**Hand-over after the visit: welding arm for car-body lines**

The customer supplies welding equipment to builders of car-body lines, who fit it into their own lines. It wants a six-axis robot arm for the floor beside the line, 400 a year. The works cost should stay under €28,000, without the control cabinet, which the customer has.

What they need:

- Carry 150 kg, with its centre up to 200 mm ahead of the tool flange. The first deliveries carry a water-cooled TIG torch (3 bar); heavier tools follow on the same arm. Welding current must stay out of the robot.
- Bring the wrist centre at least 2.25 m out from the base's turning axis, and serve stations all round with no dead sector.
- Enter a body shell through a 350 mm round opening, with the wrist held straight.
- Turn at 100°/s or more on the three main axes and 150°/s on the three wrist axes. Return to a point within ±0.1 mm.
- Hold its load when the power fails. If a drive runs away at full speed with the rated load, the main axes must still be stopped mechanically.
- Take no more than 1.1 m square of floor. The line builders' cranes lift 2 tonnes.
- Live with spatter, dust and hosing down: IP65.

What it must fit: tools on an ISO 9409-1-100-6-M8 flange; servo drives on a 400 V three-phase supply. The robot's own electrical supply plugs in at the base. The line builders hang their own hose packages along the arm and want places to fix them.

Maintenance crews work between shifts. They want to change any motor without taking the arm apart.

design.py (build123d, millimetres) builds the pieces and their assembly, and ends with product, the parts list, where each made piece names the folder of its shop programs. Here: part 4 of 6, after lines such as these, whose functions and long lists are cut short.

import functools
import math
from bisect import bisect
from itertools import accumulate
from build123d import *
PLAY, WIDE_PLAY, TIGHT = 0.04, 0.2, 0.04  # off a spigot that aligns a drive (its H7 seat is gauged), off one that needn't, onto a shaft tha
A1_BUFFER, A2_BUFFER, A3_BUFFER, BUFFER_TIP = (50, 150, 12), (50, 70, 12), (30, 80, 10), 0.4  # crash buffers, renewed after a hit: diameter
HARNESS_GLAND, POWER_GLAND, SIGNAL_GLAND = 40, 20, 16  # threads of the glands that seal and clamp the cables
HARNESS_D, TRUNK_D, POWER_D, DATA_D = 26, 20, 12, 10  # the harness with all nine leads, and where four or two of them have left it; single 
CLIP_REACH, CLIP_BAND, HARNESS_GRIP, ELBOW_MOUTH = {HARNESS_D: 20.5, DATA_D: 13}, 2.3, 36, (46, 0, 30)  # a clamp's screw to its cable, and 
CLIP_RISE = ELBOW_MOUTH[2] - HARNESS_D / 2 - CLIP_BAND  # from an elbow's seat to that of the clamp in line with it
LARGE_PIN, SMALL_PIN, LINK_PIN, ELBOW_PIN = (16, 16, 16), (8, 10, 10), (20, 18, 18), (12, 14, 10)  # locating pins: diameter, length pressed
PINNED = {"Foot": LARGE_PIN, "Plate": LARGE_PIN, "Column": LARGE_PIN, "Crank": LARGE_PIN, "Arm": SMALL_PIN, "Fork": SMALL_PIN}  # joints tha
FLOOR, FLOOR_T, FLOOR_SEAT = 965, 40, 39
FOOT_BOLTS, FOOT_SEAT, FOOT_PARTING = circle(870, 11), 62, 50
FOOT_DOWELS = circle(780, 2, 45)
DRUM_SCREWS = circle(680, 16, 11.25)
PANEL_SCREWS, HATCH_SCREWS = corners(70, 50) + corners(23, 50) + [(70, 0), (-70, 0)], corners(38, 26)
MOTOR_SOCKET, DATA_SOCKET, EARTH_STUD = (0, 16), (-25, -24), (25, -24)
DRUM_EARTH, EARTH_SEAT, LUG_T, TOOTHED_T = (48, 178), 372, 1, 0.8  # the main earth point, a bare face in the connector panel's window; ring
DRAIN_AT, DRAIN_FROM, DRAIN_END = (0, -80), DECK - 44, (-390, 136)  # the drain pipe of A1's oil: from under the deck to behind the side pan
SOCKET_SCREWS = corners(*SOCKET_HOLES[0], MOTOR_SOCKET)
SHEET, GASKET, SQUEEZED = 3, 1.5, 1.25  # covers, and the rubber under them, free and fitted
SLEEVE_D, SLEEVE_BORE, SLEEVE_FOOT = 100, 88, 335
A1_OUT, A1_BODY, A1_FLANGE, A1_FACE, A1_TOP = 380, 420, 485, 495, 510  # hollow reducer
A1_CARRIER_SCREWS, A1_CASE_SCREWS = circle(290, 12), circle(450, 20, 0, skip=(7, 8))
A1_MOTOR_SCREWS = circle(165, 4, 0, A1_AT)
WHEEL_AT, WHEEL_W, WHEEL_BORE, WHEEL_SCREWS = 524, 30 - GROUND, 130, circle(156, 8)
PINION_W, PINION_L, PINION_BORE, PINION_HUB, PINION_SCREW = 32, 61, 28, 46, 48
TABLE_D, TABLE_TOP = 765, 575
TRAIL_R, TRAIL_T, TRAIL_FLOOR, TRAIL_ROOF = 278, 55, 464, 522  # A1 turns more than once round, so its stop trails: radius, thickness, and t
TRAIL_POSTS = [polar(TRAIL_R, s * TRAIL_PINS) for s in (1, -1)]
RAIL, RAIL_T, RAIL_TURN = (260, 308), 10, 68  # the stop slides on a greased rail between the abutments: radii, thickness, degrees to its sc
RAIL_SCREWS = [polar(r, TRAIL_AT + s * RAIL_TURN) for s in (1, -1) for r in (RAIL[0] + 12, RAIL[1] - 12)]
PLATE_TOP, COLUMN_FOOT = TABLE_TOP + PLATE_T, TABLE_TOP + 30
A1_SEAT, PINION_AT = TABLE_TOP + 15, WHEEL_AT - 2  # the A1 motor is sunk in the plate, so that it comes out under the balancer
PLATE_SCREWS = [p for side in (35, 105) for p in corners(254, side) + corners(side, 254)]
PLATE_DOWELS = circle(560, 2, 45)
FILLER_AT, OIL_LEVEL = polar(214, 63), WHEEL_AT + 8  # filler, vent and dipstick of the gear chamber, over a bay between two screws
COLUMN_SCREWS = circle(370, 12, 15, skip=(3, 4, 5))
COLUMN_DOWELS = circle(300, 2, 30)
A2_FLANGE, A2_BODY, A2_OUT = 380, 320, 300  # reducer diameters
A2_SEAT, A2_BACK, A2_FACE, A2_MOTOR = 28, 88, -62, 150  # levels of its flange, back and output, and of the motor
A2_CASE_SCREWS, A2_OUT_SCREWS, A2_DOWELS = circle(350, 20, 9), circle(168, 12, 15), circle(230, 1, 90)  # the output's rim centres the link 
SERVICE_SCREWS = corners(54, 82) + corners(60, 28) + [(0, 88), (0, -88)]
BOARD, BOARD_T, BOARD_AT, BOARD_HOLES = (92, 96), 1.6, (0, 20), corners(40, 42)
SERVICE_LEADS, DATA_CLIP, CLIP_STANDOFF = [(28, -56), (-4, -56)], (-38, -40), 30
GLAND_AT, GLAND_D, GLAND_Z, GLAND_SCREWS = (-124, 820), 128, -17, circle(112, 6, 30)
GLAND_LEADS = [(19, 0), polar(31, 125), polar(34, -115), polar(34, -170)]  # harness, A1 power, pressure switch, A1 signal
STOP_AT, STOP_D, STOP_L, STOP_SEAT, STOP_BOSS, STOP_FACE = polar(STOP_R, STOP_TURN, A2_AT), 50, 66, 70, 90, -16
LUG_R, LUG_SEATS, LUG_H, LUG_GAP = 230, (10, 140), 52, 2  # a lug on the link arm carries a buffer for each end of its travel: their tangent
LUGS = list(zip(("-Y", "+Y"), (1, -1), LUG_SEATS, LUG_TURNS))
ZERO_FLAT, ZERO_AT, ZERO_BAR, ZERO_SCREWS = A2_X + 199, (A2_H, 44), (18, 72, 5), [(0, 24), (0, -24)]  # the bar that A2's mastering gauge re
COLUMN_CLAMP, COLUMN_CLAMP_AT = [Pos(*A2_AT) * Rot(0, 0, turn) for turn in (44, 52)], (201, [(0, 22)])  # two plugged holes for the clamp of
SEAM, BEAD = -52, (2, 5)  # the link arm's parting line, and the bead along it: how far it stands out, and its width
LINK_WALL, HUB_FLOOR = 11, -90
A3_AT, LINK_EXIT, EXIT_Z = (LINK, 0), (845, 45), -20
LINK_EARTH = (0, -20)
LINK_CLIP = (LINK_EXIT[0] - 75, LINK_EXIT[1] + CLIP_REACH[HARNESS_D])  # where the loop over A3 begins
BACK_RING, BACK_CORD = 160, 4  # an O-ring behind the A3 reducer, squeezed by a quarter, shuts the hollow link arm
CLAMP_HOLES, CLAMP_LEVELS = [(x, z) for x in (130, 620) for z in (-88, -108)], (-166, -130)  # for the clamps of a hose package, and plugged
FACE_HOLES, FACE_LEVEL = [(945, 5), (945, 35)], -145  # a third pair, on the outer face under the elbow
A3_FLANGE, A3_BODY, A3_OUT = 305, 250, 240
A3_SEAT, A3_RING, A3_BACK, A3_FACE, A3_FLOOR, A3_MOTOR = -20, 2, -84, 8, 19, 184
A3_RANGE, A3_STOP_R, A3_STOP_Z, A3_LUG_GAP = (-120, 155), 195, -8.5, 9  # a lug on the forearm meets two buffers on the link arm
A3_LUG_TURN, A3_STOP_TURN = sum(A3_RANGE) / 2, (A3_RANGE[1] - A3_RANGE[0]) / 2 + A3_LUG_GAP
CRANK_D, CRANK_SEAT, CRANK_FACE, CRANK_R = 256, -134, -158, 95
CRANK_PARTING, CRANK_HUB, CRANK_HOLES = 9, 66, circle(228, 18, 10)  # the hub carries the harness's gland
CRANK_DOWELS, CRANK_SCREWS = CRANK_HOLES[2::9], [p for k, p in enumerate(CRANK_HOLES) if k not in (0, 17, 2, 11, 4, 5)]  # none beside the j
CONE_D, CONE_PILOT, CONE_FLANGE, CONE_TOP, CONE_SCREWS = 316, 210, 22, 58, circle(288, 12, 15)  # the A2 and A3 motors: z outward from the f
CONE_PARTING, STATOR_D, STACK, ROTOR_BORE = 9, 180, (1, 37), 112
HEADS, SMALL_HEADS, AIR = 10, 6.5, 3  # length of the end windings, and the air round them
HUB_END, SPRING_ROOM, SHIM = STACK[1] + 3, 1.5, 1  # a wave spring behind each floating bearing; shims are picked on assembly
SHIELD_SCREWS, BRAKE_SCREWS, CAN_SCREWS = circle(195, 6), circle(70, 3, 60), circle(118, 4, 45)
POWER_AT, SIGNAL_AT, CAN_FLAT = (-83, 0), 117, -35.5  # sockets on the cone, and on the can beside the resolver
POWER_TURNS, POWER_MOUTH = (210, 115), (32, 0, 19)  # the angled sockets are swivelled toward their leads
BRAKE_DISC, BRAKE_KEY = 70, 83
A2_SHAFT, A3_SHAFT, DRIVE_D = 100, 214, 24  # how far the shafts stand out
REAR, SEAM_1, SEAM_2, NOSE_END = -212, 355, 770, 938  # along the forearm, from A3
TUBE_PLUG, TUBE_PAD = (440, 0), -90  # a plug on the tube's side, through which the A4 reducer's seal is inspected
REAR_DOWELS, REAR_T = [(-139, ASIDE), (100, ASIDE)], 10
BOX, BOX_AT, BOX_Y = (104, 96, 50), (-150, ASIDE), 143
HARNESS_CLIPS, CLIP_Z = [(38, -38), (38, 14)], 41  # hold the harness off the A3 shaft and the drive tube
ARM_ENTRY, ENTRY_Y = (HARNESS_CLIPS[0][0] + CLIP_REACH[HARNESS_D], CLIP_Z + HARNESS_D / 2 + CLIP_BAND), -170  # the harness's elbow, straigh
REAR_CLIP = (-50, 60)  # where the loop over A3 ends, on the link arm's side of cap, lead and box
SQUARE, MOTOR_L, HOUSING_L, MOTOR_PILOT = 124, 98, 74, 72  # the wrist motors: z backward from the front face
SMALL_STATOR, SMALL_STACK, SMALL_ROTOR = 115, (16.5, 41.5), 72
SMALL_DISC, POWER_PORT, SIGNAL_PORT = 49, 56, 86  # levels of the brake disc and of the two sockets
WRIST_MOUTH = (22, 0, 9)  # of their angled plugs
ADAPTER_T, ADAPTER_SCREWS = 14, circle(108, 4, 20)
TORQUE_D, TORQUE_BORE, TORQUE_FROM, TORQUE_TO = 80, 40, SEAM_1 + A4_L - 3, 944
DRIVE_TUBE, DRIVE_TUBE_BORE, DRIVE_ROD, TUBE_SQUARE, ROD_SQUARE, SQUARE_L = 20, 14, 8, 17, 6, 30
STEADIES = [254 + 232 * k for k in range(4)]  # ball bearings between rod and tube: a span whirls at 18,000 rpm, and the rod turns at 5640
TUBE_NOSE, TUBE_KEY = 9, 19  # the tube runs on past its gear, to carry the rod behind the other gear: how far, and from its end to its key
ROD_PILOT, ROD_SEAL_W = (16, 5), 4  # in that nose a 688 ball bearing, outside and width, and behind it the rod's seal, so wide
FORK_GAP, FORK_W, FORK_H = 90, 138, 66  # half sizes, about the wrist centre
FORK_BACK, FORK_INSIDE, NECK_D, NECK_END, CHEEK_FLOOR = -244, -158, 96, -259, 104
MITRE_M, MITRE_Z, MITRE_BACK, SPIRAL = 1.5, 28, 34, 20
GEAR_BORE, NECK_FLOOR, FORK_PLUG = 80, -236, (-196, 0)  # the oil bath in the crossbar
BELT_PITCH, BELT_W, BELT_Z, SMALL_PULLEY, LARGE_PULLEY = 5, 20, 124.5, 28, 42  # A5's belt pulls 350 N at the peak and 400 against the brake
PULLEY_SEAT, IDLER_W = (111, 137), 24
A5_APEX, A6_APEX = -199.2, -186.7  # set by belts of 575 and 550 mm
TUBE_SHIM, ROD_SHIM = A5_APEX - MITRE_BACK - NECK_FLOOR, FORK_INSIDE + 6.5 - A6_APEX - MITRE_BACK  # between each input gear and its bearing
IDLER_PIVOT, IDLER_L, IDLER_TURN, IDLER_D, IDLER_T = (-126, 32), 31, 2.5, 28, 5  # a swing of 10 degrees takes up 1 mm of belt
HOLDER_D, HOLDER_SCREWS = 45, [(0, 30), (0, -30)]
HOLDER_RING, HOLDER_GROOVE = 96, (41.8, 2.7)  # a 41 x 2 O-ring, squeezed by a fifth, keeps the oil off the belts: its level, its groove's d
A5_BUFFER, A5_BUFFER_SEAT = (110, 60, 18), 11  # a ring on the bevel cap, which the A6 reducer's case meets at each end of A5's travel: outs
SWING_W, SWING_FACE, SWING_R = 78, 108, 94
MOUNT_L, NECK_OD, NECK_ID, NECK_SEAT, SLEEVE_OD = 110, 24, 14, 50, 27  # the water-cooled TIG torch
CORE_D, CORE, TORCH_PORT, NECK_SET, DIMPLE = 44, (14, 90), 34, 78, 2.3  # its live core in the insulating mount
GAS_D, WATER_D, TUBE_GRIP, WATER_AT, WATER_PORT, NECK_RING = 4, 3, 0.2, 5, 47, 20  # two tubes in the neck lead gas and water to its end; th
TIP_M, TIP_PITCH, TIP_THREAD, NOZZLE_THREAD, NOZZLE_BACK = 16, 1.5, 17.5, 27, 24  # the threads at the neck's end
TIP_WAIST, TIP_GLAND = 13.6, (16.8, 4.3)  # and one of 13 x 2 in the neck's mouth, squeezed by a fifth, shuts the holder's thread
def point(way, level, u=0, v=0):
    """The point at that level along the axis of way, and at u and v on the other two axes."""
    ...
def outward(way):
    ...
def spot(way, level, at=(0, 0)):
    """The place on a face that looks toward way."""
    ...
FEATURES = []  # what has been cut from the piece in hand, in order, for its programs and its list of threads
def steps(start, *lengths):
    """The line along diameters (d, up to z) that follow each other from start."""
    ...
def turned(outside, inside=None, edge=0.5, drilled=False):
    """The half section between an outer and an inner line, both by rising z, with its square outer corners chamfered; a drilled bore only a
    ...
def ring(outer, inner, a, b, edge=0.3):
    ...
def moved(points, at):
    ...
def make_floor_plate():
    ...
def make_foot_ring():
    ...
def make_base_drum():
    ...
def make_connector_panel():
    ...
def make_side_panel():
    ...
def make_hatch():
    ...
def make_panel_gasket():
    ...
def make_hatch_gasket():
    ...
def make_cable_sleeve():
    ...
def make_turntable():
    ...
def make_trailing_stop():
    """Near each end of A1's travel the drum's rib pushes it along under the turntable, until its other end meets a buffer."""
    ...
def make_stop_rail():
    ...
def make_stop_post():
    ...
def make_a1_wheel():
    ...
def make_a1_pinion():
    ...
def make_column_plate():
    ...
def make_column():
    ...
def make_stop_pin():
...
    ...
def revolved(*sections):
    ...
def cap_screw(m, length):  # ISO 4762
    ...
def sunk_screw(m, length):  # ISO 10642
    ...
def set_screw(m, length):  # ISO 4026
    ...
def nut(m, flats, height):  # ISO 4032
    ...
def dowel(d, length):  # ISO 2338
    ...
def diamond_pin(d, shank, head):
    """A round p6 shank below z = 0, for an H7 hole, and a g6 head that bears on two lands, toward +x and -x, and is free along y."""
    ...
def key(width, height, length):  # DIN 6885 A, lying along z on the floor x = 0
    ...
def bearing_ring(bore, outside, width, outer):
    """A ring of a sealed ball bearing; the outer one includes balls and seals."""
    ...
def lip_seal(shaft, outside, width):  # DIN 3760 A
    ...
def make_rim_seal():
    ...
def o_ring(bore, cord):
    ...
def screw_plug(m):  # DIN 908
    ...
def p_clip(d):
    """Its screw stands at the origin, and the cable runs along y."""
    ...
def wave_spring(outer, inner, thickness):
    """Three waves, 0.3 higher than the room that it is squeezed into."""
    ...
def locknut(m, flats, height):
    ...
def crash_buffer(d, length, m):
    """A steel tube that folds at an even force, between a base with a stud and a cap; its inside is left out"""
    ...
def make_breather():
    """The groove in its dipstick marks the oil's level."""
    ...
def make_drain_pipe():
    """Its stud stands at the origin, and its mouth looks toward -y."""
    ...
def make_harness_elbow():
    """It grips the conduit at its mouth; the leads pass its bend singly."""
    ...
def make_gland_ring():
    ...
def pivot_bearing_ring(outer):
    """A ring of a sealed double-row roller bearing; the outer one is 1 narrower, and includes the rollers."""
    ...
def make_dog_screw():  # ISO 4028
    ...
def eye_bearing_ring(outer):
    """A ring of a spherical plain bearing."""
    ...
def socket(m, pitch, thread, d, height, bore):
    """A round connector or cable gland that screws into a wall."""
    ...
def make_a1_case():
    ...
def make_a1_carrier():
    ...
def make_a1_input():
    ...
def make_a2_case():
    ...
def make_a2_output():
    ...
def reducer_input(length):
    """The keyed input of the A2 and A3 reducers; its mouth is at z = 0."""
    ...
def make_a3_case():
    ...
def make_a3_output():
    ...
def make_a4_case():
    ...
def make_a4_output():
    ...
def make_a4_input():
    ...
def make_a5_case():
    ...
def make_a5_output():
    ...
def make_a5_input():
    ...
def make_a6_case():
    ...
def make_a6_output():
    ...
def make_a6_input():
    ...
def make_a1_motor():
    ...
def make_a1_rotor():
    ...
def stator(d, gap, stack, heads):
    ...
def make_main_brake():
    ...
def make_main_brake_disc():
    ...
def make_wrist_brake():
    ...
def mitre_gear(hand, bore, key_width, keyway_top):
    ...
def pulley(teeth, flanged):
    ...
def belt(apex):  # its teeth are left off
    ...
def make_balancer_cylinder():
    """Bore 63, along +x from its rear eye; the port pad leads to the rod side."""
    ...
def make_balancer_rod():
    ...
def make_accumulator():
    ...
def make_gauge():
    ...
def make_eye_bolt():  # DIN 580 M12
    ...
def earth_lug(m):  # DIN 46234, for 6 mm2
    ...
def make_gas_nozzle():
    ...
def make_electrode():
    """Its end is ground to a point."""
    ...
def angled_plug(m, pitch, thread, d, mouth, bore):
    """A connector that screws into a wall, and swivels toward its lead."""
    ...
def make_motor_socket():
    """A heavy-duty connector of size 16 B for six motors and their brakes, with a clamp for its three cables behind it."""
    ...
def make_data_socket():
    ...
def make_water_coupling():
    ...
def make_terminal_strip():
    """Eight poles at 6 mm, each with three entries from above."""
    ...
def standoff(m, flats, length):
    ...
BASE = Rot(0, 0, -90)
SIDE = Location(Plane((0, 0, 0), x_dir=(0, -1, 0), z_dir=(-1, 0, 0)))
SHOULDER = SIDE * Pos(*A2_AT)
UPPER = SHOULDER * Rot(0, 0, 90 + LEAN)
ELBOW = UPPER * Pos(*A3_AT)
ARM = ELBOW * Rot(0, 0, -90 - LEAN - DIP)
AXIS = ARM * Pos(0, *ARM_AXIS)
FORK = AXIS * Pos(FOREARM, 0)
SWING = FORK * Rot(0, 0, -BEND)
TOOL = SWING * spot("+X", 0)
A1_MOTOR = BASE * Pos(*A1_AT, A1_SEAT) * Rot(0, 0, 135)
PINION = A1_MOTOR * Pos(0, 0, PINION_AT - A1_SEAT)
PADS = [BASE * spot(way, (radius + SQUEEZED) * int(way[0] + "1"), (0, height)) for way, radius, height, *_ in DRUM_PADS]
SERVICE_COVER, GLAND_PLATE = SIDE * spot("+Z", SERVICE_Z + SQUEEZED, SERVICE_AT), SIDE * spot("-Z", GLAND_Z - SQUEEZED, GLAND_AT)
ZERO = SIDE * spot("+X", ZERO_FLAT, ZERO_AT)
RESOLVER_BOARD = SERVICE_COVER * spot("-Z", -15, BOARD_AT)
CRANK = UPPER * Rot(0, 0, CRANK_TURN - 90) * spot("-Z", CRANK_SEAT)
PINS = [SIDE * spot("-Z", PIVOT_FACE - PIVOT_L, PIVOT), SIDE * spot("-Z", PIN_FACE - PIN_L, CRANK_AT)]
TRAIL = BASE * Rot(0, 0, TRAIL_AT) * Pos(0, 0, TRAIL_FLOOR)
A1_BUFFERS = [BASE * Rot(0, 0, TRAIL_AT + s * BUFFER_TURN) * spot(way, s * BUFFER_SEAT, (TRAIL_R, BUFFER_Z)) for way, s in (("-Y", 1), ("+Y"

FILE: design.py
A2_BUFFERS = [UPPER * Rot(0, 0, turn) * spot(way, s * level, (LUG_R, SEAM)) for way, s, level, turn in LUGS]
A3_BUFFERS = [ELBOW * Rot(0, 0, s * A3_STOP_TURN) * spot(way, s * A3_BUFFER[1], (A3_STOP_R, A3_STOP_Z)) for way, s in (("-Y", 1), ("+Y", -1))]
EARTH_POINT, STUD_BACK = BASE * spot("+Y", EARTH_SEAT, DRUM_EARTH), PADS[0] * spot("-Z", 0, EARTH_STUD)
DRUM_LUGS = [EARTH_POINT * Pos(0, 0, TOOTHED_T + k * LUG_T) * Rot(0, 0, turn) for k, turn in enumerate((90, 180))]
STUD_LUG = STUD_BACK * Pos(0, 0, TOOTHED_T) * Rot(0, 0, 180)
MAIN_MOTORS = [SHOULDER * Pos(0, 0, A2_MOTOR), ARM * Pos(0, 0, A3_MOTOR)]
POWER_PLUGS = [motor * Pos(*POWER_AT, CONE_TOP) * Rot(0, 0, turn) for motor, turn in zip(MAIN_MOTORS, POWER_TURNS)]
WRIST_MOTORS = [AXIS * spot("-X", x) for x in (SEAM_1 - ADAPTER_T, A5_MOTOR_AT, A6_MOTOR_AT)]
WRIST_PLUGS = [WRIST_MOTORS[k] * spot("+X", SQUARE / 2, (0, port)) * Rot(0, 0, turn) for k, port, turn in (
    (0, POWER_PORT, 50), (0, SIGNAL_PORT, 90), (1, POWER_PORT, 50), (1, SIGNAL_PORT, 140), (2, POWER_PORT, 0))]
A4_GEAR, TORQUE = AXIS * spot("+X", SEAM_1), AXIS * spot("+X", TORQUE_FROM)
TUBE_AT, ROD_AT = AXIS * spot("+X", A5_MOTOR_AT - 24), AXIS * spot("+X", A6_MOTOR_AT - 24)
REAR_COVER, REAR_CAP = AXIS * spot("+X", REAR - REAR_T), AXIS * spot("-X", REAR - REAR_T)
BOX_PAD = ARM * spot("+Y", BOX_Y, BOX_AT)
JUNCTION = BOX_PAD * Pos(0, 0, SQUEEZED)
CLIPS = [ARM * Pos(*at, CLIP_Z) for at in HARNESS_CLIPS] + [SERVICE_COVER * spot("-Z", -CLIP_STANDOFF, DATA_CLIP)]
LOOP_CLIPS = [UPPER * Pos(*LINK_CLIP, EXIT_Z + CLIP_RISE) * Rot(0, 0, -90), ARM * spot("-Y", ENTRY_Y - CLIP_RISE, REAR_CLIP) * Rot(0, 0, -90)]
HARNESS_GLANDS = [GLAND_PLATE * Pos(*GLAND_LEADS[0], SHEET), CRANK * Pos(0, 0, CRANK_HUB)]
HARNESS_ELBOWS = [UPPER * Pos(*LINK_EXIT, EXIT_Z) * Rot(0, 0, 180), ARM * spot("-Y", ENTRY_Y, ARM_ENTRY) * Rot(0, 0, 192)]  # each is swivelled toward its clamp
POWER_GLANDS = [GLAND_PLATE * Pos(*GLAND_LEADS[1], SHEET), SERVICE_COVER * Pos(*SERVICE_LEADS[0], SHEET)]
SIGNAL_GLANDS = [GLAND_PLATE * Pos(*at, SHEET) for at in GLAND_LEADS[2:]] + [SERVICE_COVER * Pos(*SERVICE_LEADS[1], SHEET)]
HOLDERS = [FORK * spot("+Z", 0, (A5_APEX, 0)), FORK * spot("-Z", 0, (A6_APEX, 0)), FORK * spot("-Z", 0)]
HALF_TOOTH = Rot(0, 0, 180 / MITRE_Z)
BEVELS = [HOLDERS[0] * HALF_TOOTH, HOLDERS[1] * HALF_TOOTH, SWING * spot("-Z", 0) * HALF_TOOTH]
PINIONS = [FORK * spot("-X", A5_APEX), FORK * spot("+X", A6_APEX)]
IDLERS = [FORK * spot(way, 0) * Pos(*IDLER_PIVOT, CHEEK_FLOOR) * Rot(0, 0, IDLER_TURN) for way in ("+Z", "-Z")]
ROLLERS = [arm * Pos(IDLER_L, 0, BELT_Z - CHEEK_FLOOR) for arm in IDLERS]
STOP, LINK_POINT = SIDE * spot("-Z", STOP_FACE, STOP_AT), UPPER * spot("-Z", HUB_FLOOR, LINK_EARTH)
EARTH_LUG = LINK_POINT * Pos(0, 0, TOOTHED_T)
BEVEL_CAP, TRUNNION = FORK * spot("+X", FORK_INSIDE), SWING * spot("-Z", -SWING_W)
COVERS = [FORK * spot("+Z", FORK_W), FORK * spot("-Z", -FORK_W)]

YELLOW, DARK, GREY, BLACK = "#e9a820 paint", "#3d3f43 paint", "#6d757d paint", "#1c1c1e paint"
IRON, ALLOY, BAR, MILD, C45, CRMO = "ductile iron", "aluminium A356", "aluminium 6061-T6", "mild steel S235", "steel C45", "alloy steel 42CrMo4"
S355, NBR, FKM = "structural steel S355", "rubber NBR", "rubber FKM"
SHAPES, PIECES = {}, {}


def threads():
    """The threads of the piece in hand."""
    inside = [{"male": False, "d": f["d"], "pitch": f["pitch"], "from": list(p := point(f["way"], f["level"], *at)), "to": list(p - outward(f["way"]) * f["depth"])}
              for f in FEATURES if f["kind"] == "thread" for at in f["points"]]
    return inside + [{"male": True, "d": f["d"], "pitch": f["pitch"], "from": [0, 0, f["start"]], "to": [0, 0, f["end"]]} for f in FEATURES if f["kind"] == "stud"]


def made(name, make, material, finish):
    SHAPES[name] = make()
    PIECES[name] = {"folder": make.__name__[5:], "material": material, "finish": finish} | ({"threads": threads()} if name == "Electrode holder" else {})
    FEATURES.clear()


def bought(name, shape, sold_as, grams=None, finish=None, material="steel"):
    SHAPES[name], PIECES[name] = shape, {"bought": sold_as}
    PIECES[name] |= {word: value for word, value in (("grams", grams), ("finish", finish), ("material", grams and material), ("threads", threads())) if value}
    FEATURES.clear()


def bearing(name, sold_as, bore, outside, width, grams=None):
    for side, share in (("inner", 0.3), ("outer", 0.7)):
        bought(f"{name} {side}", bearing_ring(bore, outside, width, side == "outer"), sold_as, grams and round(grams * share, 1), grams and "steel")

def list_pieces():
    for name, make, material, finish in (
            ("Floor plate", make_floor_plate, MILD, "#5c666b paint"), ("Foot ring", make_foot_ring, IRON, YELLOW), ("Base drum", make_base_drum, IRON, DARK),
            ("Connector panel", make_connector_panel, MILD, GREY), ("Side panel", make_side_panel, MILD, GREY), ("Hatch", make_hatch, MILD, BLACK),
            ("Cable sleeve", make_cable_sleeve, C45, "steel"), ("Turntable", make_turntable, IRON, YELLOW), ("A1 wheel", make_a1_wheel, CRMO, "steel"),
            ("A1 pinion", make_a1_pinion, "case-hardening steel 16MnCr5", "steel"), ("Column plate", make_column_plate, MILD, BLACK), ("Column", make_column, IRON, YELLOW),
            ("Service cover", make_service_cover, MILD, GREY), ("Gland plate", make_gland_plate, MILD, GREY), ("Resolver board", make_resolver_board, "FR4", "green"),
            ("Link arm", make_link_arm, IRON, YELLOW), ("Crank disc", make_crank_disc, IRON, BLACK), ("Stop post", make_stop_post, CRMO, "steel"),
            ("Trailing stop", make_trailing_stop, S355, "steel"), ("Stop rail", make_stop_rail, MILD, "zinc steel"), ("Neck ring", make_neck_ring, C45, "steel"),
            ("Stop pin", make_stop_pin, CRMO, "blackened steel"), ("Zero bar", make_zero_bar, MILD, "zinc steel"), ("Pin retainer", make_pin_retainer, MILD, GREY), ("Manifold", make_manifold, C45, GREY),
            ("Shoulder motor cone", make_motor_cone, ALLOY, YELLOW), ("Elbow motor cone", make_motor_cone, ALLOY, BLACK), ("Motor shield", make_motor_shield, BAR, "aluminium"),
            ("Rotor hub", make_rotor_hub, CRMO, "steel"), ("A2 shaft", make_a2_shaft, CRMO, "steel"), ("A3 shaft", make_a3_shaft, CRMO, "steel"), ("Motor can", make_motor_can, BAR, "aluminium"),
            ("Arm housing", make_arm_housing, ALLOY, YELLOW), ("Rear cover", make_rear_cover, MILD, YELLOW), ("Rear cap", make_rear_cap, BAR, BLACK),
            ("Junction box", make_junction_box, BAR, BLACK), ("Arm tube", make_arm_tube, ALLOY, YELLOW), ("Arm nose", make_arm_nose, ALLOY, YELLOW),
            ("Wrist motor housing", make_wrist_motor_housing, BAR, "aluminium"), ("Wrist motor shield", make_wrist_motor_shield, BAR, "aluminium"),
            ("A4 rotor shaft", make_a4_rotor_shaft, C45, "steel"), ("A5 rotor shaft", make_a5_rotor_shaft, C45, "steel"), ("A6 rotor shaft", make_a6_rotor_shaft, C45, "steel"),
            ("Motor adapter", make_motor_adapter, BAR, "aluminium"), ("Torque tube", make_torque_tube, C45, "steel"), ("Drive tube", make_drive_tube, CRMO, "steel"), ("Drive rod", make_drive_rod, CRMO, "steel"),
            ("Fork", make_fork, IRON, YELLOW), ("Wrist collar", make_wrist_collar, C45, "blackened steel"), ("Bevel cap", make_bevel_cap, BAR, DARK), ("Cheek cover", make_cheek_cover, BAR, YELLOW),
            ("Bevel holder", make_bevel_holder, CRMO, "steel"), ("Bevel shaft", make_bevel_shaft, CRMO, "steel"), ("A5 input shaft", make_a5_input_shaft, CRMO, "steel"), ("Pilot bush", make_pilot_bush, C45, "steel"),
            ("Idler arm", make_idler_arm, BAR, "aluminium"), ("Swing housing", make_swing_housing, ALLOY, YELLOW), ("Trunnion ring", make_trunnion_ring, BAR, BLACK), ("Tool flange", make_tool_flange, C45, YELLOW),
            ("Torch mount", make_torch_mount, "phenolic laminate", "black plastic"), ("Torch core", make_torch_core, "brass C360", "brass"), ("Torch neck", make_torch_neck, "copper", "copper"),
            ("Electrode holder", make_electrode_holder, "copper", "copper")):
        made(name, make, material, finish)
    for name, make in (("Panel gasket", make_panel_gasket), ("Hatch gasket", make_hatch_gasket), ("Service gasket", make_service_gasket), ("Gland gasket", make_gland_gasket), ("Box gasket", make_box_gasket)):
        made(name, make, NBR, "black rubber")
    end, heading = neck_path() @ 1, neck_path() % 1
    PIECES["Torch neck"]["threads"] = [{"male": d == NECK_OD, "d": d, "pitch": pitch, "from": list(end), "to": list(end - heading * length)}
                                       for d, pitch, length in ((NECK_OD, 1.5, NOZZLE_THREAD), (TIP_M, TIP_PITCH, TIP_THREAD))]

    for axis, sold_as, parts in (
            ("A1", "hollow cycloidal reducer 485 x 150 with main bearings, 37.34 to 1, 4900 N m", ((make_a1_case, 42000), (make_a1_carrier, 72000), (make_a1_input, 9000))),
            ("A2", "cycloidal reducer 380 x 150 with taper roller main bearings for 20 kN m and 70 kN, 265 to 1, 6400 N m", ((make_a2_case, 27000), (make_a2_output, 48000), (lambda: reducer_input(66), 900))),
            ("A3", "cycloidal reducer 305 x 104 with main bearings, 251 to 1, 3700 N m", ((make_a3_case, 13000), (make_a3_output, 20000), (lambda: reducer_input(59), 800))),
            ("A4", "hollow cycloidal reducer 169 x 74 with main bearings, 220 to 1, 750 N m", ((make_a4_case, 3700), (make_a4_output, 4100), (make_a4_input, 250))),
            ("A5", "cycloidal reducer 169 x 66 with main bearings, 161 to 1, 750 N m", ((make_a5_case, 3900), (make_a5_output, 3800), (make_a5_input, 120))),
            ("A6", "cycloidal reducer 145 x 132 with main bearings, 103 to 1, 412 N m", ((make_a6_case, 3100), (make_a6_output, 4500), (make_a6_input, 330)))):
        for part, (make, grams) in zip(("case", "output", "input"), parts):
            bought(f"{axis} reducer {part}", make(), sold_as, grams, YELLOW if (axis, part) == ("A6", "case") else "steel" if part == "input" else "blackened steel")
    servo = "AC servo motor 142 x 266 with brake and resolver, 400 V, 20 N m, 1.1 N m/A, 5500 rpm"
    bought("A1 motor", make_a1_motor(), servo, 14000, BLACK)
    bought("A1 rotor", make_a1_rotor(), servo, 5500, "steel")
    large, small = "frameless servo motor 180 x 36, bore 112, 400 V, 20 N m, 1.1 N m/A, 5500 rpm, with thermistor", "frameless servo motor 115 x 25, bore 72, 400 V, 4.3 N m, 0.86 N m/A, 7000 rpm, with thermistor"
    bought("Main stator", stator(STATOR_D, 137, STACK, HEADS), large, 3400, "copper", "laminated silicon steel")
    bought("Main rotor", revolved(ring(135.4, ROTOR_BORE, *STACK)), large, 1250, "nickel")
    bought("Wrist stator", stator(SMALL_STATOR, 87, SMALL_STACK, SMALL_HEADS), small, 920, "copper", "laminated silicon steel")
    bought("Wrist rotor", revolved(ring(85.8, SMALL_ROTOR, *SMALL_STACK)), small, 370, "nickel")
    large, small = "permanent-magnet holding brake 84 x 38, 24 V, 28 N m", "permanent-magnet holding brake 94 x 24, 24 V, 9 N m"
    bought("Main brake", make_main_brake(), large, 800, "blackened steel")
    bought("Main brake disc", make_main_brake_disc(), large, 420, "steel")
    bought("Wrist brake", make_wrist_brake(), small, 560, "blackened steel")
    bought("Wrist brake disc", revolved(turned(steps(SMALL_DISC, (84, 53.8), (47, 66)), steps(SMALL_DISC, (37, 66)))), small, 240, "steel")
    large, small = "frameless resolver 52 x 16, bore 17, 7 V 10 kHz", "frameless resolver 72 x 14, bore 30, 7 V 10 kHz"
    bought("Main resolver stator", revolved(ring(52, 32.6, 104, 120)), large, 130, "copper")
    bought("Main resolver rotor", revolved(ring(32, 17, 104, 120)), large, 60, "steel")
    bought("Wrist resolver stator", revolved(ring(MOTOR_PILOT - PLAY, 48.6, 81, 95)), small, 190, "copper")
    bought("Wrist resolver rotor", revolved(ring(48, 30, 81, 95)), small, 100, "steel")
    bearing("Motor bearing", "BEARING 6005", 25, 47, 12)
    bearing("Rotor bearing", "deep groove ball bearing 6807-2RS 35 x 47 x 7", 35, 47, 7, 30)
    bearing("Nose bearing", "thin section bearing 80 x 100 x 10, radial, 11 kN static", TORQUE_D, 100, 10, 150)
    bearing("Tube bearing", "BEARING 6004", DRIVE_TUBE, 42, 12)
    bearing("Bevel bearing", "BEARING 6001", 12, 28, 8)
    bearing("Rod bearing", "BEARING 608", DRIVE_ROD, 22, 7)
    bearing("Rod pilot bearing", "BEARING 688", DRIVE_ROD, *ROD_PILOT)
    bearing("Steady bearing", "shielded miniature ball bearing MR128-ZZ 8 x 12 x 3.5", DRIVE_ROD, 12, 3.5, 1.2)
    bought("Steady sleeve", revolved(turned(steps(-1, (DRIVE_TUBE_BORE + 0.2, 4.5)), steps(-1, (11, 0), (12 + PLAY, 3.5), (11, 4.5)), 0.3)), "rubber damping ring with two lips, for a 12 mm ball bearing in a 14 mm bore", 0.3,
           "black rubber", NBR)
    for name, outer, inner, thickness, sold_as, grams in (("Motor spring", 46.6, 41, 0.6, "free height 3.1, 90 N", 1.8), ("Bevel spring", 27.6, 24, 0.4, "free height 2.3, 40 N", 0.45)):
        bought(name, wave_spring(outer, inner, thickness), f"wave spring washer {outer} x {inner} x {thickness}, {sold_as}", grams, "steel", "spring steel")
        PIECES[name]["flexible"] = True
    for name, bore, outside, thickness in (("Main brake shim", 22, 30, SHIM), ("Wrist brake shim", 37, 47, SHIM), ("Bevel shim", 12, 18, SHIM), ("Tube shim", DRIVE_TUBE, 28, TUBE_SHIM), ("Rod shim", DRIVE_ROD, 14, ROD_SHIM)):
        bought(name, revolved(ring(outside, bore + 0.15, 0, thickness, 0)), f"shim rings DIN 988, {bore} x {outside}, picked to {thickness:.1f} thick", round((outside ** 2 - bore ** 2) * thickness * 0.006, 1), "steel")
    bearing("Idler bearing", "belt idler roller on two sealed ball bearings, 12 x 28 x 24", 12, IDLER_D, IDLER_W, 62)
    bearing("Trunnion bearing", "deep groove ball bearing 6909-2RS 45 x 68 x 12", HOLDER_D, 68, 12, 130)
    for name, shaft, outside, width, grams, rubber in (("Sleeve seal", SLEEVE_D, 120, 12, 45, NBR), ("Motor seal", 25, 40, 7, 7, FKM), ("Nose seal", TORQUE_D, 100, 10, 32, NBR),
                                                       ("Trunnion seal", HOLDER_D, 62, 8, 15, NBR), ("Tube seal", DRIVE_TUBE, 35, 7, 6, FKM), ("Bevel seal", 15, 24, 7, 3, FKM),
                                                       ("Rod seal", DRIVE_ROD, ROD_PILOT[0], ROD_SEAL_W, 1, FKM)):
        bought(name, lip_seal(shaft, outside, width), f"{rubber.split()[1]} lip seal, {shaft} mm lip in a {outside} mm case, {width} wide", grams, "black rubber", rubber)
    for axis, d in (("A1", A1_BODY), ("A2", A2_BODY), ("A3", A3_BODY)):
        bought(f"{axis} O-ring", o_ring(d - 5.2, 3), f"O-ring {d - 5} x 3, nbr", round(d / 36), "black rubber", NBR)
    bought("Port O-ring", o_ring(10, 2), "ORING 10x2")
    bought("Neck O-ring", o_ring(NECK_RING - 4, 2), "ORING 16x2")
    bought("Gas O-ring", o_ring(GAS_D, 2), "O-ring 4 x 2, fkm", 0.1, "black rubber", FKM)
    bought("Tip O-ring", o_ring((TIP_WAIST + TIP_GLAND[0]) / 2 - 2, 2), "O-ring 13 x 2, fkm", 0.3, "black rubber", FKM)
    bought("Gland ring", make_gland_ring(), "slotted threaded ring M8 x 1 x 3.5, bore 4.5", 0.8, "brass", "brass")
    bought("Holder O-ring", o_ring((HOLDER_D + HOLDER_GROOVE[0]) / 2 - 2, 2), "O-ring 41 x 2, nbr", 0.5, "black rubber", NBR)
    bought("Link O-ring", o_ring(BACK_RING, BACK_CORD), "O-ring 160 x 4, nbr", 8, "black rubber", NBR)
    bought("Rim seal", make_rim_seal(), "NBR edge seal with a lip, for a 12 mm rim, 2210 long", 380, "black rubber", NBR)
    for name, hand, bore, key_width, keyway_top, grams in (("Tube mitre gear", "right", DRIVE_TUBE, 4, 12.1, 85), ("Rod mitre gear", "right", DRIVE_ROD, 3, 5.4, 125),
                                                           ("Input mitre gear", "right", 12, 4, 7.8, 115), ("Mitre gear", "left", 12, 4, 7.8, 115)):
        bought(name, mitre_gear(hand, bore, key_width, keyway_top), f"hardened and ground spiral mitre gear, module 1.5, 28 teeth, {hand} hand, bore {bore}", grams, "steel")
    for name, teeth, flanged, grams in (("Small pulley", SMALL_PULLEY, True, 90), ("Large pulley", LARGE_PULLEY, False, 175)):  # a belt slides on over the large one
        bought(name, pulley(teeth, flanged), f"timing pulley 5MGT, {teeth} teeth, {BELT_W} mm belt, bore 12, keyway{', flanged' * flanged}", grams, "aluminium", "aluminium 6061")
    for name, apex, length in (("A5 belt", A5_APEX, 575), ("A6 belt", A6_APEX, 550)):
        bought(name, belt(apex), f"high-torque timing belt 5MGT, {BELT_W} wide, endless, {length} long", 45, "black rubber", "rubber")
    cylinder = "hydraulic cylinder 63/32 x 124, eye ends of 80 and 75 mm bore, breather on the piston side, 300 bar"
    bought("Balancer cylinder", make_balancer_cylinder(), cylinder, 6500, GREY)
    bought("Balancer rod", make_balancer_rod(), cylinder, 2900, "chrome")
    for side, grams in (("inner", 300), ("outer", 260)):
        bought(f"Eye bearing {side}", eye_bearing_ring(side == "outer"), "spherical plain bearing GE 50, 50 x 75 x 35, maintenance-free, sealed, 440 kN", grams, "steel")
    for side, grams in (("inner", 250), ("outer", 510)):
        bought(f"Pivot bearing {side}", pivot_bearing_ring(side == "outer"), "double-row cylindrical roller bearing NNF 5010, 50 x 80 x 40, full complement, sealed, 150 kN static", grams, "steel")
    bought("Accumulator", make_accumulator(), "diaphragm accumulator 0.75 l, 330 bar, with rupture disc and port seal", 3600, BLACK)
    bought("Gauge", make_gauge(), "back-entry pressure gauge 80 on a gas filling valve, 0 to 400 bar", 260, "stainless steel")
    bought("Pressure switch", socket(12, 1.5, 10, 30, 44, 2), "pressure switch M12 x 1.5 with gas filling valve, 50 to 300 bar, 24 V", 130, "blackened steel")
    bought("Fill valve", socket(14, 1.5, 10, 24, 30, 2), "hydraulic filling valve M14 x 1.5 with captive seal", 70, "steel")
    bought("Manifold plug", screw_plug(14), "screw plug DIN908 M14x1.5, steel, with captive seal", 16, "zinc steel")
    bought("Oil plug", screw_plug(16), "screw plug DIN908 M16x1.5, steel, magnetic, with captive seal", 22, "zinc steel")
    bought("Breather", make_breather(), "filler plug M16 x 1.5 with membrane vent, dipstick and captive seal, IP67", 55, "blackened steel")
    bought("Drain pipe", make_drain_pipe(), "hydraulic pipe 14 x 2, bent, with a swivel stud fitting and a socket M16 x 1.5", 390, "zinc steel")
    bought("Eye bolt", make_eye_bolt(), "eye bolt DIN580 M12", 170, "zinc steel")
    bought("A5 buffer", revolved(ring(*A5_BUFFER[:2], 0, A5_BUFFER[2], 2)), "polyurethane tube 60 x 110 x 18, 90 Shore A", 145, "black plastic", "polyurethane")
    # The crash buffers of A1, A2 and A3 stop their axes unbraked, with the rated load at full reach and speed; the drives are cut at the ends of their ranges
    bought("A1 buffer", crash_buffer(*A1_BUFFER), "one-shot crash buffer 50 x 150 with M12 stud, 7 kJ, 70 kN over 100 mm", 720, "zinc steel")
    bought("A2 buffer", crash_buffer(*A2_BUFFER), "one-shot crash buffer 50 x 70 with M12 stud, 6 kJ, 150 kN over 40 mm", 480, "blackened steel")
    bought("A3 buffer", crash_buffer(*A3_BUFFER), "one-shot crash buffer 30 x 80 with M10 stud, 3.1 kJ, 62 kN over 50 mm", 200, "blackened steel")
    bought("Motor socket", make_motor_socket(), "heavy-duty modular connector 16 B with cable clamp, 9 poles of 40 A, 20 of 16 A and earth, 500 V", 420, "aluminium", "aluminium")
    bought("Data socket", make_data_socket(), "circular connector M23, 17 poles, with cord grip", 75, "nickel", "brass")
    bought("Data socket nut", locknut(20, 24, 4), "panel nut M20 x 1.5", 6, "nickel", "brass")
    bought("Power plug", angled_plug(20, 1.5, 8, 26, POWER_MOUTH, POWER_D), "angled swivelling connector M23, 7 poles and earth, 630 V 30 A", 110, "nickel", "brass")
    bought("Wrist plug", angled_plug(12, 1, 4, 18, WRIST_MOUTH, 7), "angled swivelling power connector M15, 5 poles and earth, 630 V 14 A", 28, "orange plastic", "brass")
    bought("Wrist signal plug", angled_plug(12, 1, 4, 15, WRIST_MOUTH, 5), "angled swivelling signal connector M12, A-coded, 8 poles, 30 V 2 A", 20, "nickel", "brass")
    bought("Signal plug", socket(12, 1, 4, 17, 24, 8), "circular connector M12, 12 poles", 20, "nickel", "brass")
    bought("Cable gland", socket(16, 1.5, 4, 22, 20, 11), "cable gland M16 x 1.5", 9, "black plastic", "PA6")
    bought("Torch socket", socket(16, 1.5, 11, 28, 44, 10), "insulated TIG cable coupling M16 x 1.5, 250 A, with gas way", 110, "black plastic", "brass")
    bought("Water coupling", make_water_coupling(), "insulated quick coupling for cooling water, M8 x 1, with captive seal", 16, "black plastic", "brass")
    bought("Neck sleeve", neck_tube(SLEEVE_OD, NECK_OD, CORE[1] - MOUNT_L + NECK_SEAT + 1, NOZZLE_BACK), "silicone-coated glass sleeving, bore 24, 1.5 thick, 10 kV, 250 C", 32, "#3d3f43 plastic", "silicone")
    bought("Gas tube", neck_tube(GAS_D, GAS_D - 1, -10, -3), "PTFE tube 4 x 3", 3, "white plastic", "PTFE")
    bought("Water tube", neck_tube(WATER_D, WATER_D - 0.8, -8, TIP_THREAD + 4), "PTFE tube 3 x 2.2", 2, "white plastic", "PTFE")
    for name in ("Gas tube", "Water tube"):
        PIECES[name]["flexible"] = True
    bought("Gas nozzle", make_gas_nozzle(), "ceramic TIG gas nozzle M24 x 1.5, 31 x 80, bore 17", 85, "#3d3f43 plastic", "ceramic")
    bought("Electrode", make_electrode(), "tungsten electrode WL20 3.2 x 50", 7, "steel", "tungsten")
    bought("Earth lug", earth_lug(6), "ring terminal DIN46234 6-6", 2, "tin", "copper")
    bought("Stud lug", earth_lug(8), "ring terminal DIN46234 8-6", 2, "tin", "copper")
    for name, m, outside in (("Lug washer", 6, 11), ("Stud washer", 8, 15)):
        bought(name, revolved(ring(outside, m + 0.4, 0, TOOTHED_T, 0)), f"serrated lock washer DIN 6798 A, {m + 0.4} x {outside} x {TOOTHED_T}", outside / 20, "zinc steel")
    for name, m, flats, height, bore, nut_h, grams in (("Harness", HARNESS_GLAND, 46, HARNESS_GRIP, HARNESS_D, 5, 210), ("Power", POWER_GLAND, 24, 24, POWER_D, 3, 45), ("Signal", SIGNAL_GLAND, 19, 21, 7, 2.8, 25)):
        bought(f"{name} gland", socket(m, 1.5, 8, flats + 2, height, bore), f"brass cable gland M{m} x 1.5 with sealing ring, IP68, for a cable of {bore}", grams, "nickel", "brass")
        bought(f"{name} gland nut", locknut(m, flats, nut_h), f"panel nut M{m} x 1.5", round(grams / 12), "nickel", "brass")
    bought("Harness elbow", make_harness_elbow(), "swivelling 90 degree conduit gland M40 x 1.5 with sealing ring and strain relief, IP68, for a conduit of 26", 60, "black plastic", "PA6")
    for name, d, grams in (("Harness clip", HARNESS_D, 13), ("Data clip", DATA_D, 6)):
        bought(name, p_clip(d), f"cushioned steel loop clamp for a {d} mm cable, with a long tab for an M5 cap screw", grams, "zinc steel")
    bought("Terminal strip", make_terminal_strip(), "spring-clamp terminal strip, 8 poles of 3 entries, 4 mm2, top entry, with plug-in bridges, 630 V 32 A", 46, "grey plastic", "PA6")
    bought("Standoff", standoff(3, 5.5, 15), "hexagon standoff M3 x 15", 3, "brass", "brass")
    bought("Clip standoff", standoff(5, 8, CLIP_STANDOFF), "hexagon standoff M5 x 30", 11, "brass", "brass")
    for name, sizes in (("A1 key", (8, 7, 50)), ("Motor key", (8, 7, 28)), ("Brake key", (6, 6, 16)), ("A4 key", (5, 5, 20)), ("Wrist key", (4, 4, 14)), ("Rod key", (3, 3, 14))):
        bought(name, key(*sizes), "parallel key DIN6885 A {} x {} x {}".format(*sizes), round(math.prod(sizes) * 0.0075, 1), "steel")
    for name, d, length in [(f"{joint} dowel", d, shank + head) for joint, (d, shank, head) in PINNED.items()] + [("Flange dowel", 8, 16)]:
        bought(name, dowel(d, length), f"ISO2338 {d}x{length}")
    for name, (d, shank, head) in [(f"{joint} diamond pin", pin) for joint, pin in PINNED.items()] + [("Link dowel", LINK_PIN), ("Elbow dowel", ELBOW_PIN)]:
        bought(name, diamond_pin(d, shank, head), f"diamond locating pin {d} x {shank + head}, hardened and ground, shank p6, head g6", {8: 7, 12: 19, 16: 44, 20: 78}[d], "steel")
    # Arm and tube screws are tightened to 100 N m (50 kN, 160 MPa under their washers), nose screws to 30 N m (22 kN, 160 MPa), neck screws to 78 N m (47 kN)
    for name, m, length in (  # all of class 12.9
            ("Foot bolt", 16, 45), ("Drum screw", 12, 40), ("Panel screw", 6, 12), ("Socket screw", 4, 8), ("Earth screw", 8, 25), ("Rail screw", 8, 20), ("Carrier screw", 16, 160), ("Turntable screw", 16, 80),
            ("Wheel screw", 8, 25), ("Plate screw", 12, 45), ("Column screw", 16, 55), ("A1 motor screw", 10, 30), ("Cover screw", 5, 12), ("Board screw", 3, 8), ("Clip screw", 5, 10), ("Terminal screw", 4, 10), ("Zero bar screw", 4, 10),
            ("A2 case screw", 12, 35), ("Link screw", 16, 55), ("Crank screw", 10, 30), ("Retainer screw", 12, 25), ("Manifold screw", 8, 40), ("Cone screw", 8, 30), ("Brake screw", 5, 30),
            ("Can screw", 5, 16), ("A3 case screw", 10, 30), ("Arm screw", 12, 35), ("Tube screw", 12, 55), ("Nose screw", 8, 60), ("Rear screw", 8, 20), ("Cap screw", 5, 20), ("Box screw", 5, 55),
            ("Long tie screw", 8, 200), ("Tie screw", 8, 110), ("Wrist brake screw", 4, 25), ("Adapter screw", 6, 16), ("Wrist case screw", 6, 25), ("Torque tube screw", 10, 80), ("Neck screw", 10, 45),
            ("Lug screw", 6, 12), ("Idler screw", 5, 12), ("Bevel cap screw", 5, 14), ("Cheek screw", 8, 30), ("A6 case screw", 6, 35), ("Flange screw", 8, 30), ("Torch screw", 8, 20)):
        bought(name, cap_screw(m, length), f"ISO4762 M{m}x{length}", finish="blackened steel" if name in ("Foot bolt", "Plate screw") else None)
    for name, m, length in (("Shield screw", 5, 20), ("Holder screw", 5, 16), ("Cheek cover screw", 4, 12), ("Ring screw", 4, 18)):
        bought(name, sunk_screw(m, length), f"ISO10642 M{m}x{length}")
    bought("Pinion set screw", set_screw(8, 8), "ISO4026 M8x8")
    for name in ("Blanking screw", "Column blanking screw", "Forearm blanking screw"):
        bought(name, set_screw(8, 8), "ISO4026 M8x8", finish="blackened steel")
    bought("Neck set screw", make_dog_screw(), "set screw with dog point, ISO 4028, M8 x 12", 3, "blackened steel")
    bought("Electrode set screw", set_screw(4, 6), "ISO4026 M4x6")
    for name, m, bore, outside, thickness in (("Torch washer", 8, 8.4, 16, 1.6), ("Nose washer", 8, 8.4, 16, 1.6),
                                              ("Arm washer", 12, 13, 24, 2.5), ("Tube washer", 12, 13, 24, 2.5)):  # hardened, under heads on aluminium and laminate
        bought(name, revolved(ring(outside, bore, 0, thickness, 0)), f"ISO7089 M{m}")
    bought("Earth nut", nut(8, 13, 6.8), "ISO4032 M8")
    for name, shape in SHAPES.items():
        shape.label = name


def at(frames, name, z=0):
    """A copy in each of the frames, z along it."""
    return [frame * Pos(0, 0, z) * SHAPES[name] for frame in frames]


def on(frames, way, level, points, name):
    """A copy at each point of a face, in each of the frames."""
    return [frame * spot(way, level, p) * SHAPES[name] for frame in (frames if isinstance(frames, list) else [frames]) for p in points]


def placing(frame, way, level, at, joint):
    """The joint's dowel, pressed into a face that looks toward way."""
    return frame * spot(way, level, at) * Pos(0, 0, -PINNED[joint][1]) * SHAPES[f"{joint} dowel"]


def clocking(frame, way, level, centre, at, name):
    """A diamond pin in that face, with its lands square to the line from the dowel or the spigot's centre."""
    first, second = point(way, level, *centre), point(way, level, *at)
    return frame * Location(Plane(second, x_dir=outward(way).cross(second - first), z_dir=outward(way))) * SHAPES[name]


def keyed(places, name):
    """A key on each (frame, radius of the keyseat's floor, z)."""
    return [frame * Pos(floor, 0, z) * SHAPES[name] for frame, floor, z in places]


BEVEL_BEARINGS = [h * Pos(0, 0, z) for h in HOLDERS for z in (MITRE_BACK + SHIM, CHEEK_FLOOR - 2)] + [FORK * Pos(0, 0, CHEEK_FLOOR - 2)]
STEADY_BEARINGS = [ROD_AT * Pos(0, 0, z) for z in STEADIES]
MOTOR_BEARINGS = [m * Pos(0, 0, z) for m in MAIN_MOTORS for z in (SPRING_ROOM - 15, 46)]
ROTOR_BEARINGS = [m * Pos(0, 0, z) for m in WRIST_MOTORS for z in (1, 72)]
TUBE_BEARINGS = [TORQUE * Pos(0, 0, 1), FORK * spot("+X", NECK_FLOOR - 12)]
NOSE_BEARINGS = [AXIS * spot("+X", NOSE_END - back) for back in (32, 22)]
WRIST_KEYS = [(b, 3.5, z) for b in BEVELS for z in (MITRE_BACK - 9, BELT_Z)] + [(FORK, 3.5, 60), (FORK, 3.5, BELT_Z), (TUBE_AT, 8, DRIVE_TUBE_L - TUBE_KEY), (TOOL, 3.5, MITRE_BACK - 9)]

if __name__ == "__main__":
    list_pieces()
    P = SHAPES
    assembly = Compound(children=[
        BASE * P["Floor plate"],  # Floor plate-1
        placing(BASE, "+Z", FLOOR_SEAT, FOOT_DOWELS[0], "Foot"),  # Foot dowel-1
        clocking(BASE, "+Z", FLOOR_SEAT, *FOOT_DOWELS, "Foot diamond pin"),  # Foot diamond pin-1
        BASE * P["Foot ring"],  # Foot ring-1
        *on(BASE, "+Z", FOOT_SEAT, FOOT_BOLTS, "Foot bolt"),  # Foot bolt
        BASE * P["Base drum"],  # Base drum-1
        *on(BASE, "-Z", FLOOR_SEAT + 13, DRUM_SCREWS, "Drum screw"),  # Drum screw
        *at(PADS[:2], "Panel gasket", -SQUEEZED),  # Panel gasket
        *at(PADS[2:], "Hatch gasket", -SQUEEZED),  # Hatch gasket
        PADS[0] * P["Connector panel"],  # Connector panel-1
        PADS[1] * P["Side panel"],  # Side panel-1
        *at(PADS[2:], "Hatch"),  # Hatch
        *on(PADS[:2], "+Z", SHEET, PANEL_SCREWS, "Panel screw"),  # Panel screw
        *on(PADS[2:], "+Z", SHEET, HATCH_SCREWS, "Panel screw"),  # Panel screw
        *on(PADS[0], "+Z", SHEET, [MOTOR_SOCKET], "Motor socket"),  # Motor socket
        *on(PADS[0], "-Z", 0, SOCKET_SCREWS, "Socket screw"),  # Socket screw
        *on(PADS[0], "+Z", SHEET, [DATA_SOCKET], "Data socket"),  # Data socket
        *on(PADS[0], "-Z", 0, [DATA_SOCKET], "Data socket nut"),  # Data socket nut
        *at([STUD_BACK, PADS[0] * Pos(*EARTH_STUD, SHEET)], "Stud washer"),  # Stud washer
        STUD_LUG * P["Stud lug"],  # Stud lug-1
        *at([STUD_LUG], "Earth screw", LUG_T),  # Earth screw
        *at([PADS[0] * Pos(*EARTH_STUD, z) for z in (0, 6.8)], "Earth nut", SHEET + TOOTHED_T),  # Earth nut
        BASE * Pos(*DRAIN_AT, DRAIN_FROM) * P["Drain pipe"],  # Drain pipe-1
        BASE * Pos(0, 0, SLEEVE_FOOT) * P["Cable sleeve"],  # Cable sleeve-1
        BASE * P["Rim seal"],  # Rim seal-1
        BASE * P["A1 reducer case"],  # A1 reducer case-1
        BASE * P["A1 reducer output"],  # A1 reducer output-1
        BASE * Rot(0, 0, 135) * P["A1 reducer input"],  # A1 reducer input-1
        BASE * Pos(0, 0, A1_FACE + 7) * P["A1 O-ring"],  # A1 O-ring-1
        *on(BASE, "+Z", A1_TOP - 17, A1_CARRIER_SCREWS, "Carrier screw"),  # Carrier screw
        BASE * P["Turntable"],  # Turntable-1
        TRAIL * P["Trailing stop"],  # Trailing stop-1
        BASE * Pos(0, 0, TRAIL_FLOOR - RAIL_T) * P["Stop rail"],  # Stop rail-1
        *on(BASE, "-Z", TRAIL_FLOOR - RAIL_T, RAIL_SCREWS, "Rail screw"),  # Rail screw
        *on(TRAIL, "+Z", TRAIL_T, TRAIL_POSTS, "Stop post"),  # Stop post
        *at(A1_BUFFERS, "A1 buffer"),  # A1 buffer
        *at(A3_BUFFERS, "A3 buffer"),  # A3 buffer
        *on(BASE, "+Z", TABLE_TOP - 24, A1_CASE_SCREWS, "Turntable screw"),  # Turntable screw
        BASE * Pos(0, 0, WHEEL_AT) * Rot(0, 0, 135) * P["A1 wheel"],  # A1 wheel-1
        *on(BASE, "+Z", WHEEL_AT + WHEEL_W - 16, WHEEL_SCREWS, "Wheel screw"),  # Wheel screw
        placing(BASE, "+Z", TABLE_TOP, PLATE_DOWELS[0], "Plate"),  # Plate dowel-1
        clocking(BASE, "+Z", TABLE_TOP, *PLATE_DOWELS, "Plate diamond pin"),  # Plate diamond pin-1
        BASE * Pos(0, 0, TABLE_TOP) * P["Column plate"],  # Column plate-1
        *on(BASE, "+Z", PLATE_TOP - 13, PLATE_SCREWS, "Plate screw"),  # Plate screw
        BASE * spot("-Z", COLUMN_FOOT - 1) * P["Sleeve seal"],  # Sleeve seal-1

        *on(BASE, "+Z", COLUMN_FOOT, [FILLER_AT], "Breather"),  # Breather
        *on(BASE, "-Y", DRAIN_END[0], [(0, DRAIN_END[1])], "Oil plug"),  # Oil plug
        *on(FORK, "-Y", 2 - FORK_H, [FORK_PLUG], "Oil plug"),  # Oil plug
        *on(SWING, "-Y", 2 - SWING_R, [(0, 0)], "Oil plug"),  # Oil plug
        *on(AXIS, "-Z", TUBE_PAD + 2, [TUBE_PLUG], "Oil plug"),  # Oil plug
        A1_MOTOR * Rot(0, 0, 90) * P["A1 motor"],  # A1 motor-1
        A1_MOTOR * P["A1 rotor"],  # A1 rotor-1
        *keyed([(A1_MOTOR, PINION_BORE / 2 - 4, PINION_AT + 33 - A1_SEAT)], "A1 key"),  # A1 key
        PINION * P["A1 pinion"],  # A1 pinion-1
        *on(PINION, "-X", -PINION_BORE / 2 - 8, [(0, PINION_SCREW)], "Pinion set screw"),  # Pinion set screw
        *on(BASE, "+Z", A1_SEAT + 16, A1_MOTOR_SCREWS, "A1 motor screw"),  # A1 motor screw
        placing(BASE, "+Z", COLUMN_FOOT, COLUMN_DOWELS[0], "Column"),  # Column dowel-1
        clocking(BASE, "+Z", COLUMN_FOOT, *COLUMN_DOWELS, "Column diamond pin"),  # Column diamond pin-1
        SIDE * P["Column"],  # Column-1
        *on(BASE, "-Z", TABLE_TOP, COLUMN_SCREWS, "Column screw"),  # Column screw
        *at([SERVICE_COVER], "Service gasket", -SQUEEZED),  # Service gasket
        *at([GLAND_PLATE], "Gland gasket", -SQUEEZED),  # Gland gasket
        SERVICE_COVER * P["Service cover"],  # Service cover-1
        GLAND_PLATE * P["Gland plate"],  # Gland plate-1
        *on(SERVICE_COVER, "+Z", SHEET, SERVICE_SCREWS, "Cover screw"),  # Cover screw
        *on(GLAND_PLATE, "+Z", SHEET, GLAND_SCREWS, "Cover screw"),  # Cover screw
        *at(HARNESS_GLANDS, "Harness gland"),  # Harness gland
        *at(HARNESS_ELBOWS, "Harness elbow"),  # Harness elbow
        *at(POWER_GLANDS, "Power gland"),  # Power gland
        *at(SIGNAL_GLANDS, "Signal gland"),  # Signal gland
        *on(HARNESS_GLANDS[0], "-Z", -SHEET, [(0, 0)], "Harness gland nut"),  # Harness gland nut
        *on(POWER_GLANDS, "-Z", -SHEET, [(0, 0)], "Power gland nut"),  # Power gland nut
        *on(SIGNAL_GLANDS, "-Z", -SHEET, [(0, 0)], "Signal gland nut"),  # Signal gland nut
        *on(SERVICE_COVER, "-Z", 0, moved(BOARD_HOLES, BOARD_AT), "Standoff"),  # Standoff
        RESOLVER_BOARD * P["Resolver board"],  # Resolver board-1
        *on(SERVICE_COVER, "+Z", SHEET, moved(BOARD_HOLES, BOARD_AT), "Board screw"),  # Board screw
        *on(RESOLVER_BOARD, "+Z", BOARD_T, BOARD_HOLES, "Board screw"),  # Board screw
        *on(SERVICE_COVER, "-Z", 0, [DATA_CLIP], "Clip standoff"),  # Clip standoff
        *at(CLIPS[:2] + LOOP_CLIPS, "Harness clip"),  # Harness clip
        CLIPS[2] * P["Data clip"],  # Data clip-1
        *at(CLIPS, "Clip screw", 1.6),  # Clip screw
        *on(SERVICE_COVER, "+Z", SHEET, [DATA_CLIP], "Clip screw"),  # Clip screw
        *at(LOOP_CLIPS, "Clip screw", 1.6),  # Clip screw
        *on([SIDE * frame for frame in COLUMN_CLAMP], "+X", *COLUMN_CLAMP_AT, "Column blanking screw"),  # Column blanking screw
        STOP * P["Stop pin"],  # Stop pin-1
        *at(A2_BUFFERS, "A2 buffer"),  # A2 buffer
        ZERO * P["Zero bar"],  # Zero bar-1
        *on(ZERO, "+Z", ZERO_BAR[2], ZERO_SCREWS, "Zero bar screw"),  # Zero bar screw
        SHOULDER * P["A2 reducer case"],  # A2 reducer case-1
        UPPER * P["A2 reducer output"],  # A2 reducer output-1
        SHOULDER * Pos(0, 0, A2_BACK) * P["A2 reducer input"],  # A2 reducer input-1
        SHOULDER * Pos(0, 0, A2_SEAT + 12) * P["A2 O-ring"],  # A2 O-ring-1
        *on(SHOULDER, "-Z", 12.5, A2_CASE_SCREWS, "A2 case screw"),  # A2 case screw
        MAIN_MOTORS[0] * P["Shoulder motor cone"],  # Shoulder motor cone-1
        MAIN_MOTORS[1] * P["Elbow motor cone"],  # Elbow motor cone-1
        MAIN_MOTORS[0] * P["A2 shaft"],  # A2 shaft-1
        MAIN_MOTORS[1] * P["A3 shaft"],  # A3 shaft-1
        *at(MAIN_MOTORS, "Main stator"),  # Main stator
        *at(MAIN_MOTORS, "Main rotor"),  # Main rotor
        *at(MAIN_MOTORS, "Rotor hub"),  # Rotor hub
        *at(MOTOR_BEARINGS, "Motor bearing inner"),  # Motor bearing inner
        *at(MOTOR_BEARINGS, "Motor bearing outer"),  # Motor bearing outer
        *at(MAIN_MOTORS, "Motor spring", -15),  # Motor spring
        *at(WRIST_MOTORS, "Motor spring", 1 - SPRING_ROOM),  # Motor spring
        *at(MAIN_MOTORS, "Motor shield"),  # Motor shield
        *at(MAIN_MOTORS, "Motor seal", -24),  # Motor seal
        *on(MAIN_MOTORS, "-Z", -24, SHIELD_SCREWS, "Shield screw"),  # Shield screw
        *at(MAIN_MOTORS, "Main brake"),  # Main brake
        *at(MAIN_MOTORS, "Main brake disc"),  # Main brake disc
        *at(MAIN_MOTORS, "Main brake shim", BRAKE_DISC - SHIM),  # Main brake shim
        *on(MAIN_MOTORS, "+Z", 80, BRAKE_SCREWS, "Brake screw"),  # Brake screw
        *at(MAIN_MOTORS, "Main resolver stator"),  # Main resolver stator
        *at(MAIN_MOTORS, "Main resolver rotor"),  # Main resolver rotor
        *at(MAIN_MOTORS, "Motor can"),  # Motor can
        *on(MAIN_MOTORS, "+Z", 65, CAN_SCREWS, "Can screw"),  # Can screw
        *at(POWER_PLUGS, "Power plug"),  # Power plug
        *on(MAIN_MOTORS, "-Y", CAN_FLAT, [(0, SIGNAL_AT)], "Signal plug"),  # Signal plug
        *keyed([(m, DRIVE_D / 2 - 4, 17 - out) for m, out in zip(MAIN_MOTORS, (A2_SHAFT, A3_SHAFT))], "Motor key"),  # Motor key
        *keyed([(m, 7.5, BRAKE_KEY) for m in MAIN_MOTORS], "Brake key"),  # Brake key
        *on(MAIN_MOTORS, "+Z", 15, CONE_SCREWS, "Cone screw"),  # Cone screw
        UPPER * P["Link arm"],  # Link arm-1
        *on(UPPER, "-Z", HUB_FLOOR, A2_OUT_SCREWS, "Link screw"),  # Link screw
        clocking(UPPER, "+Z", A2_FACE, (0, 0), *A2_DOWELS, "Link dowel"),  # Link dowel-1
        *on(UPPER, "-Y", CLAMP_LEVELS[0], CLAMP_HOLES[:2], "Blanking screw"),  # Blanking screw
        *on(UPPER, "-Y", CLAMP_LEVELS[1], CLAMP_HOLES[2:], "Blanking screw"),  # Blanking screw
        *on(UPPER, "-Z", FACE_LEVEL, FACE_HOLES, "Blanking screw"),  # Blanking screw
        *at([LINK_POINT, EARTH_POINT], "Lug washer"),  # Lug washer
        *at([EARTH_LUG, *DRUM_LUGS], "Earth lug"),  # Earth lug
        *at([EARTH_LUG, DRUM_LUGS[1]], "Lug screw", LUG_T),  # Lug screw
        placing(CRANK, "+Z", 0, CRANK_DOWELS[0], "Crank"),  # Crank dowel-1
        clocking(CRANK, "+Z", 0, *CRANK_DOWELS, "Crank diamond pin"),  # Crank diamond pin-1
        CRANK * P["Crank disc"],  # Crank disc-1
        *on(CRANK, "+Z", CRANK_SEAT - CRANK_FACE - 8, CRANK_SCREWS, "Crank screw"),  # Crank screw
        *at(PINS, "Pin retainer"),  # Pin retainer
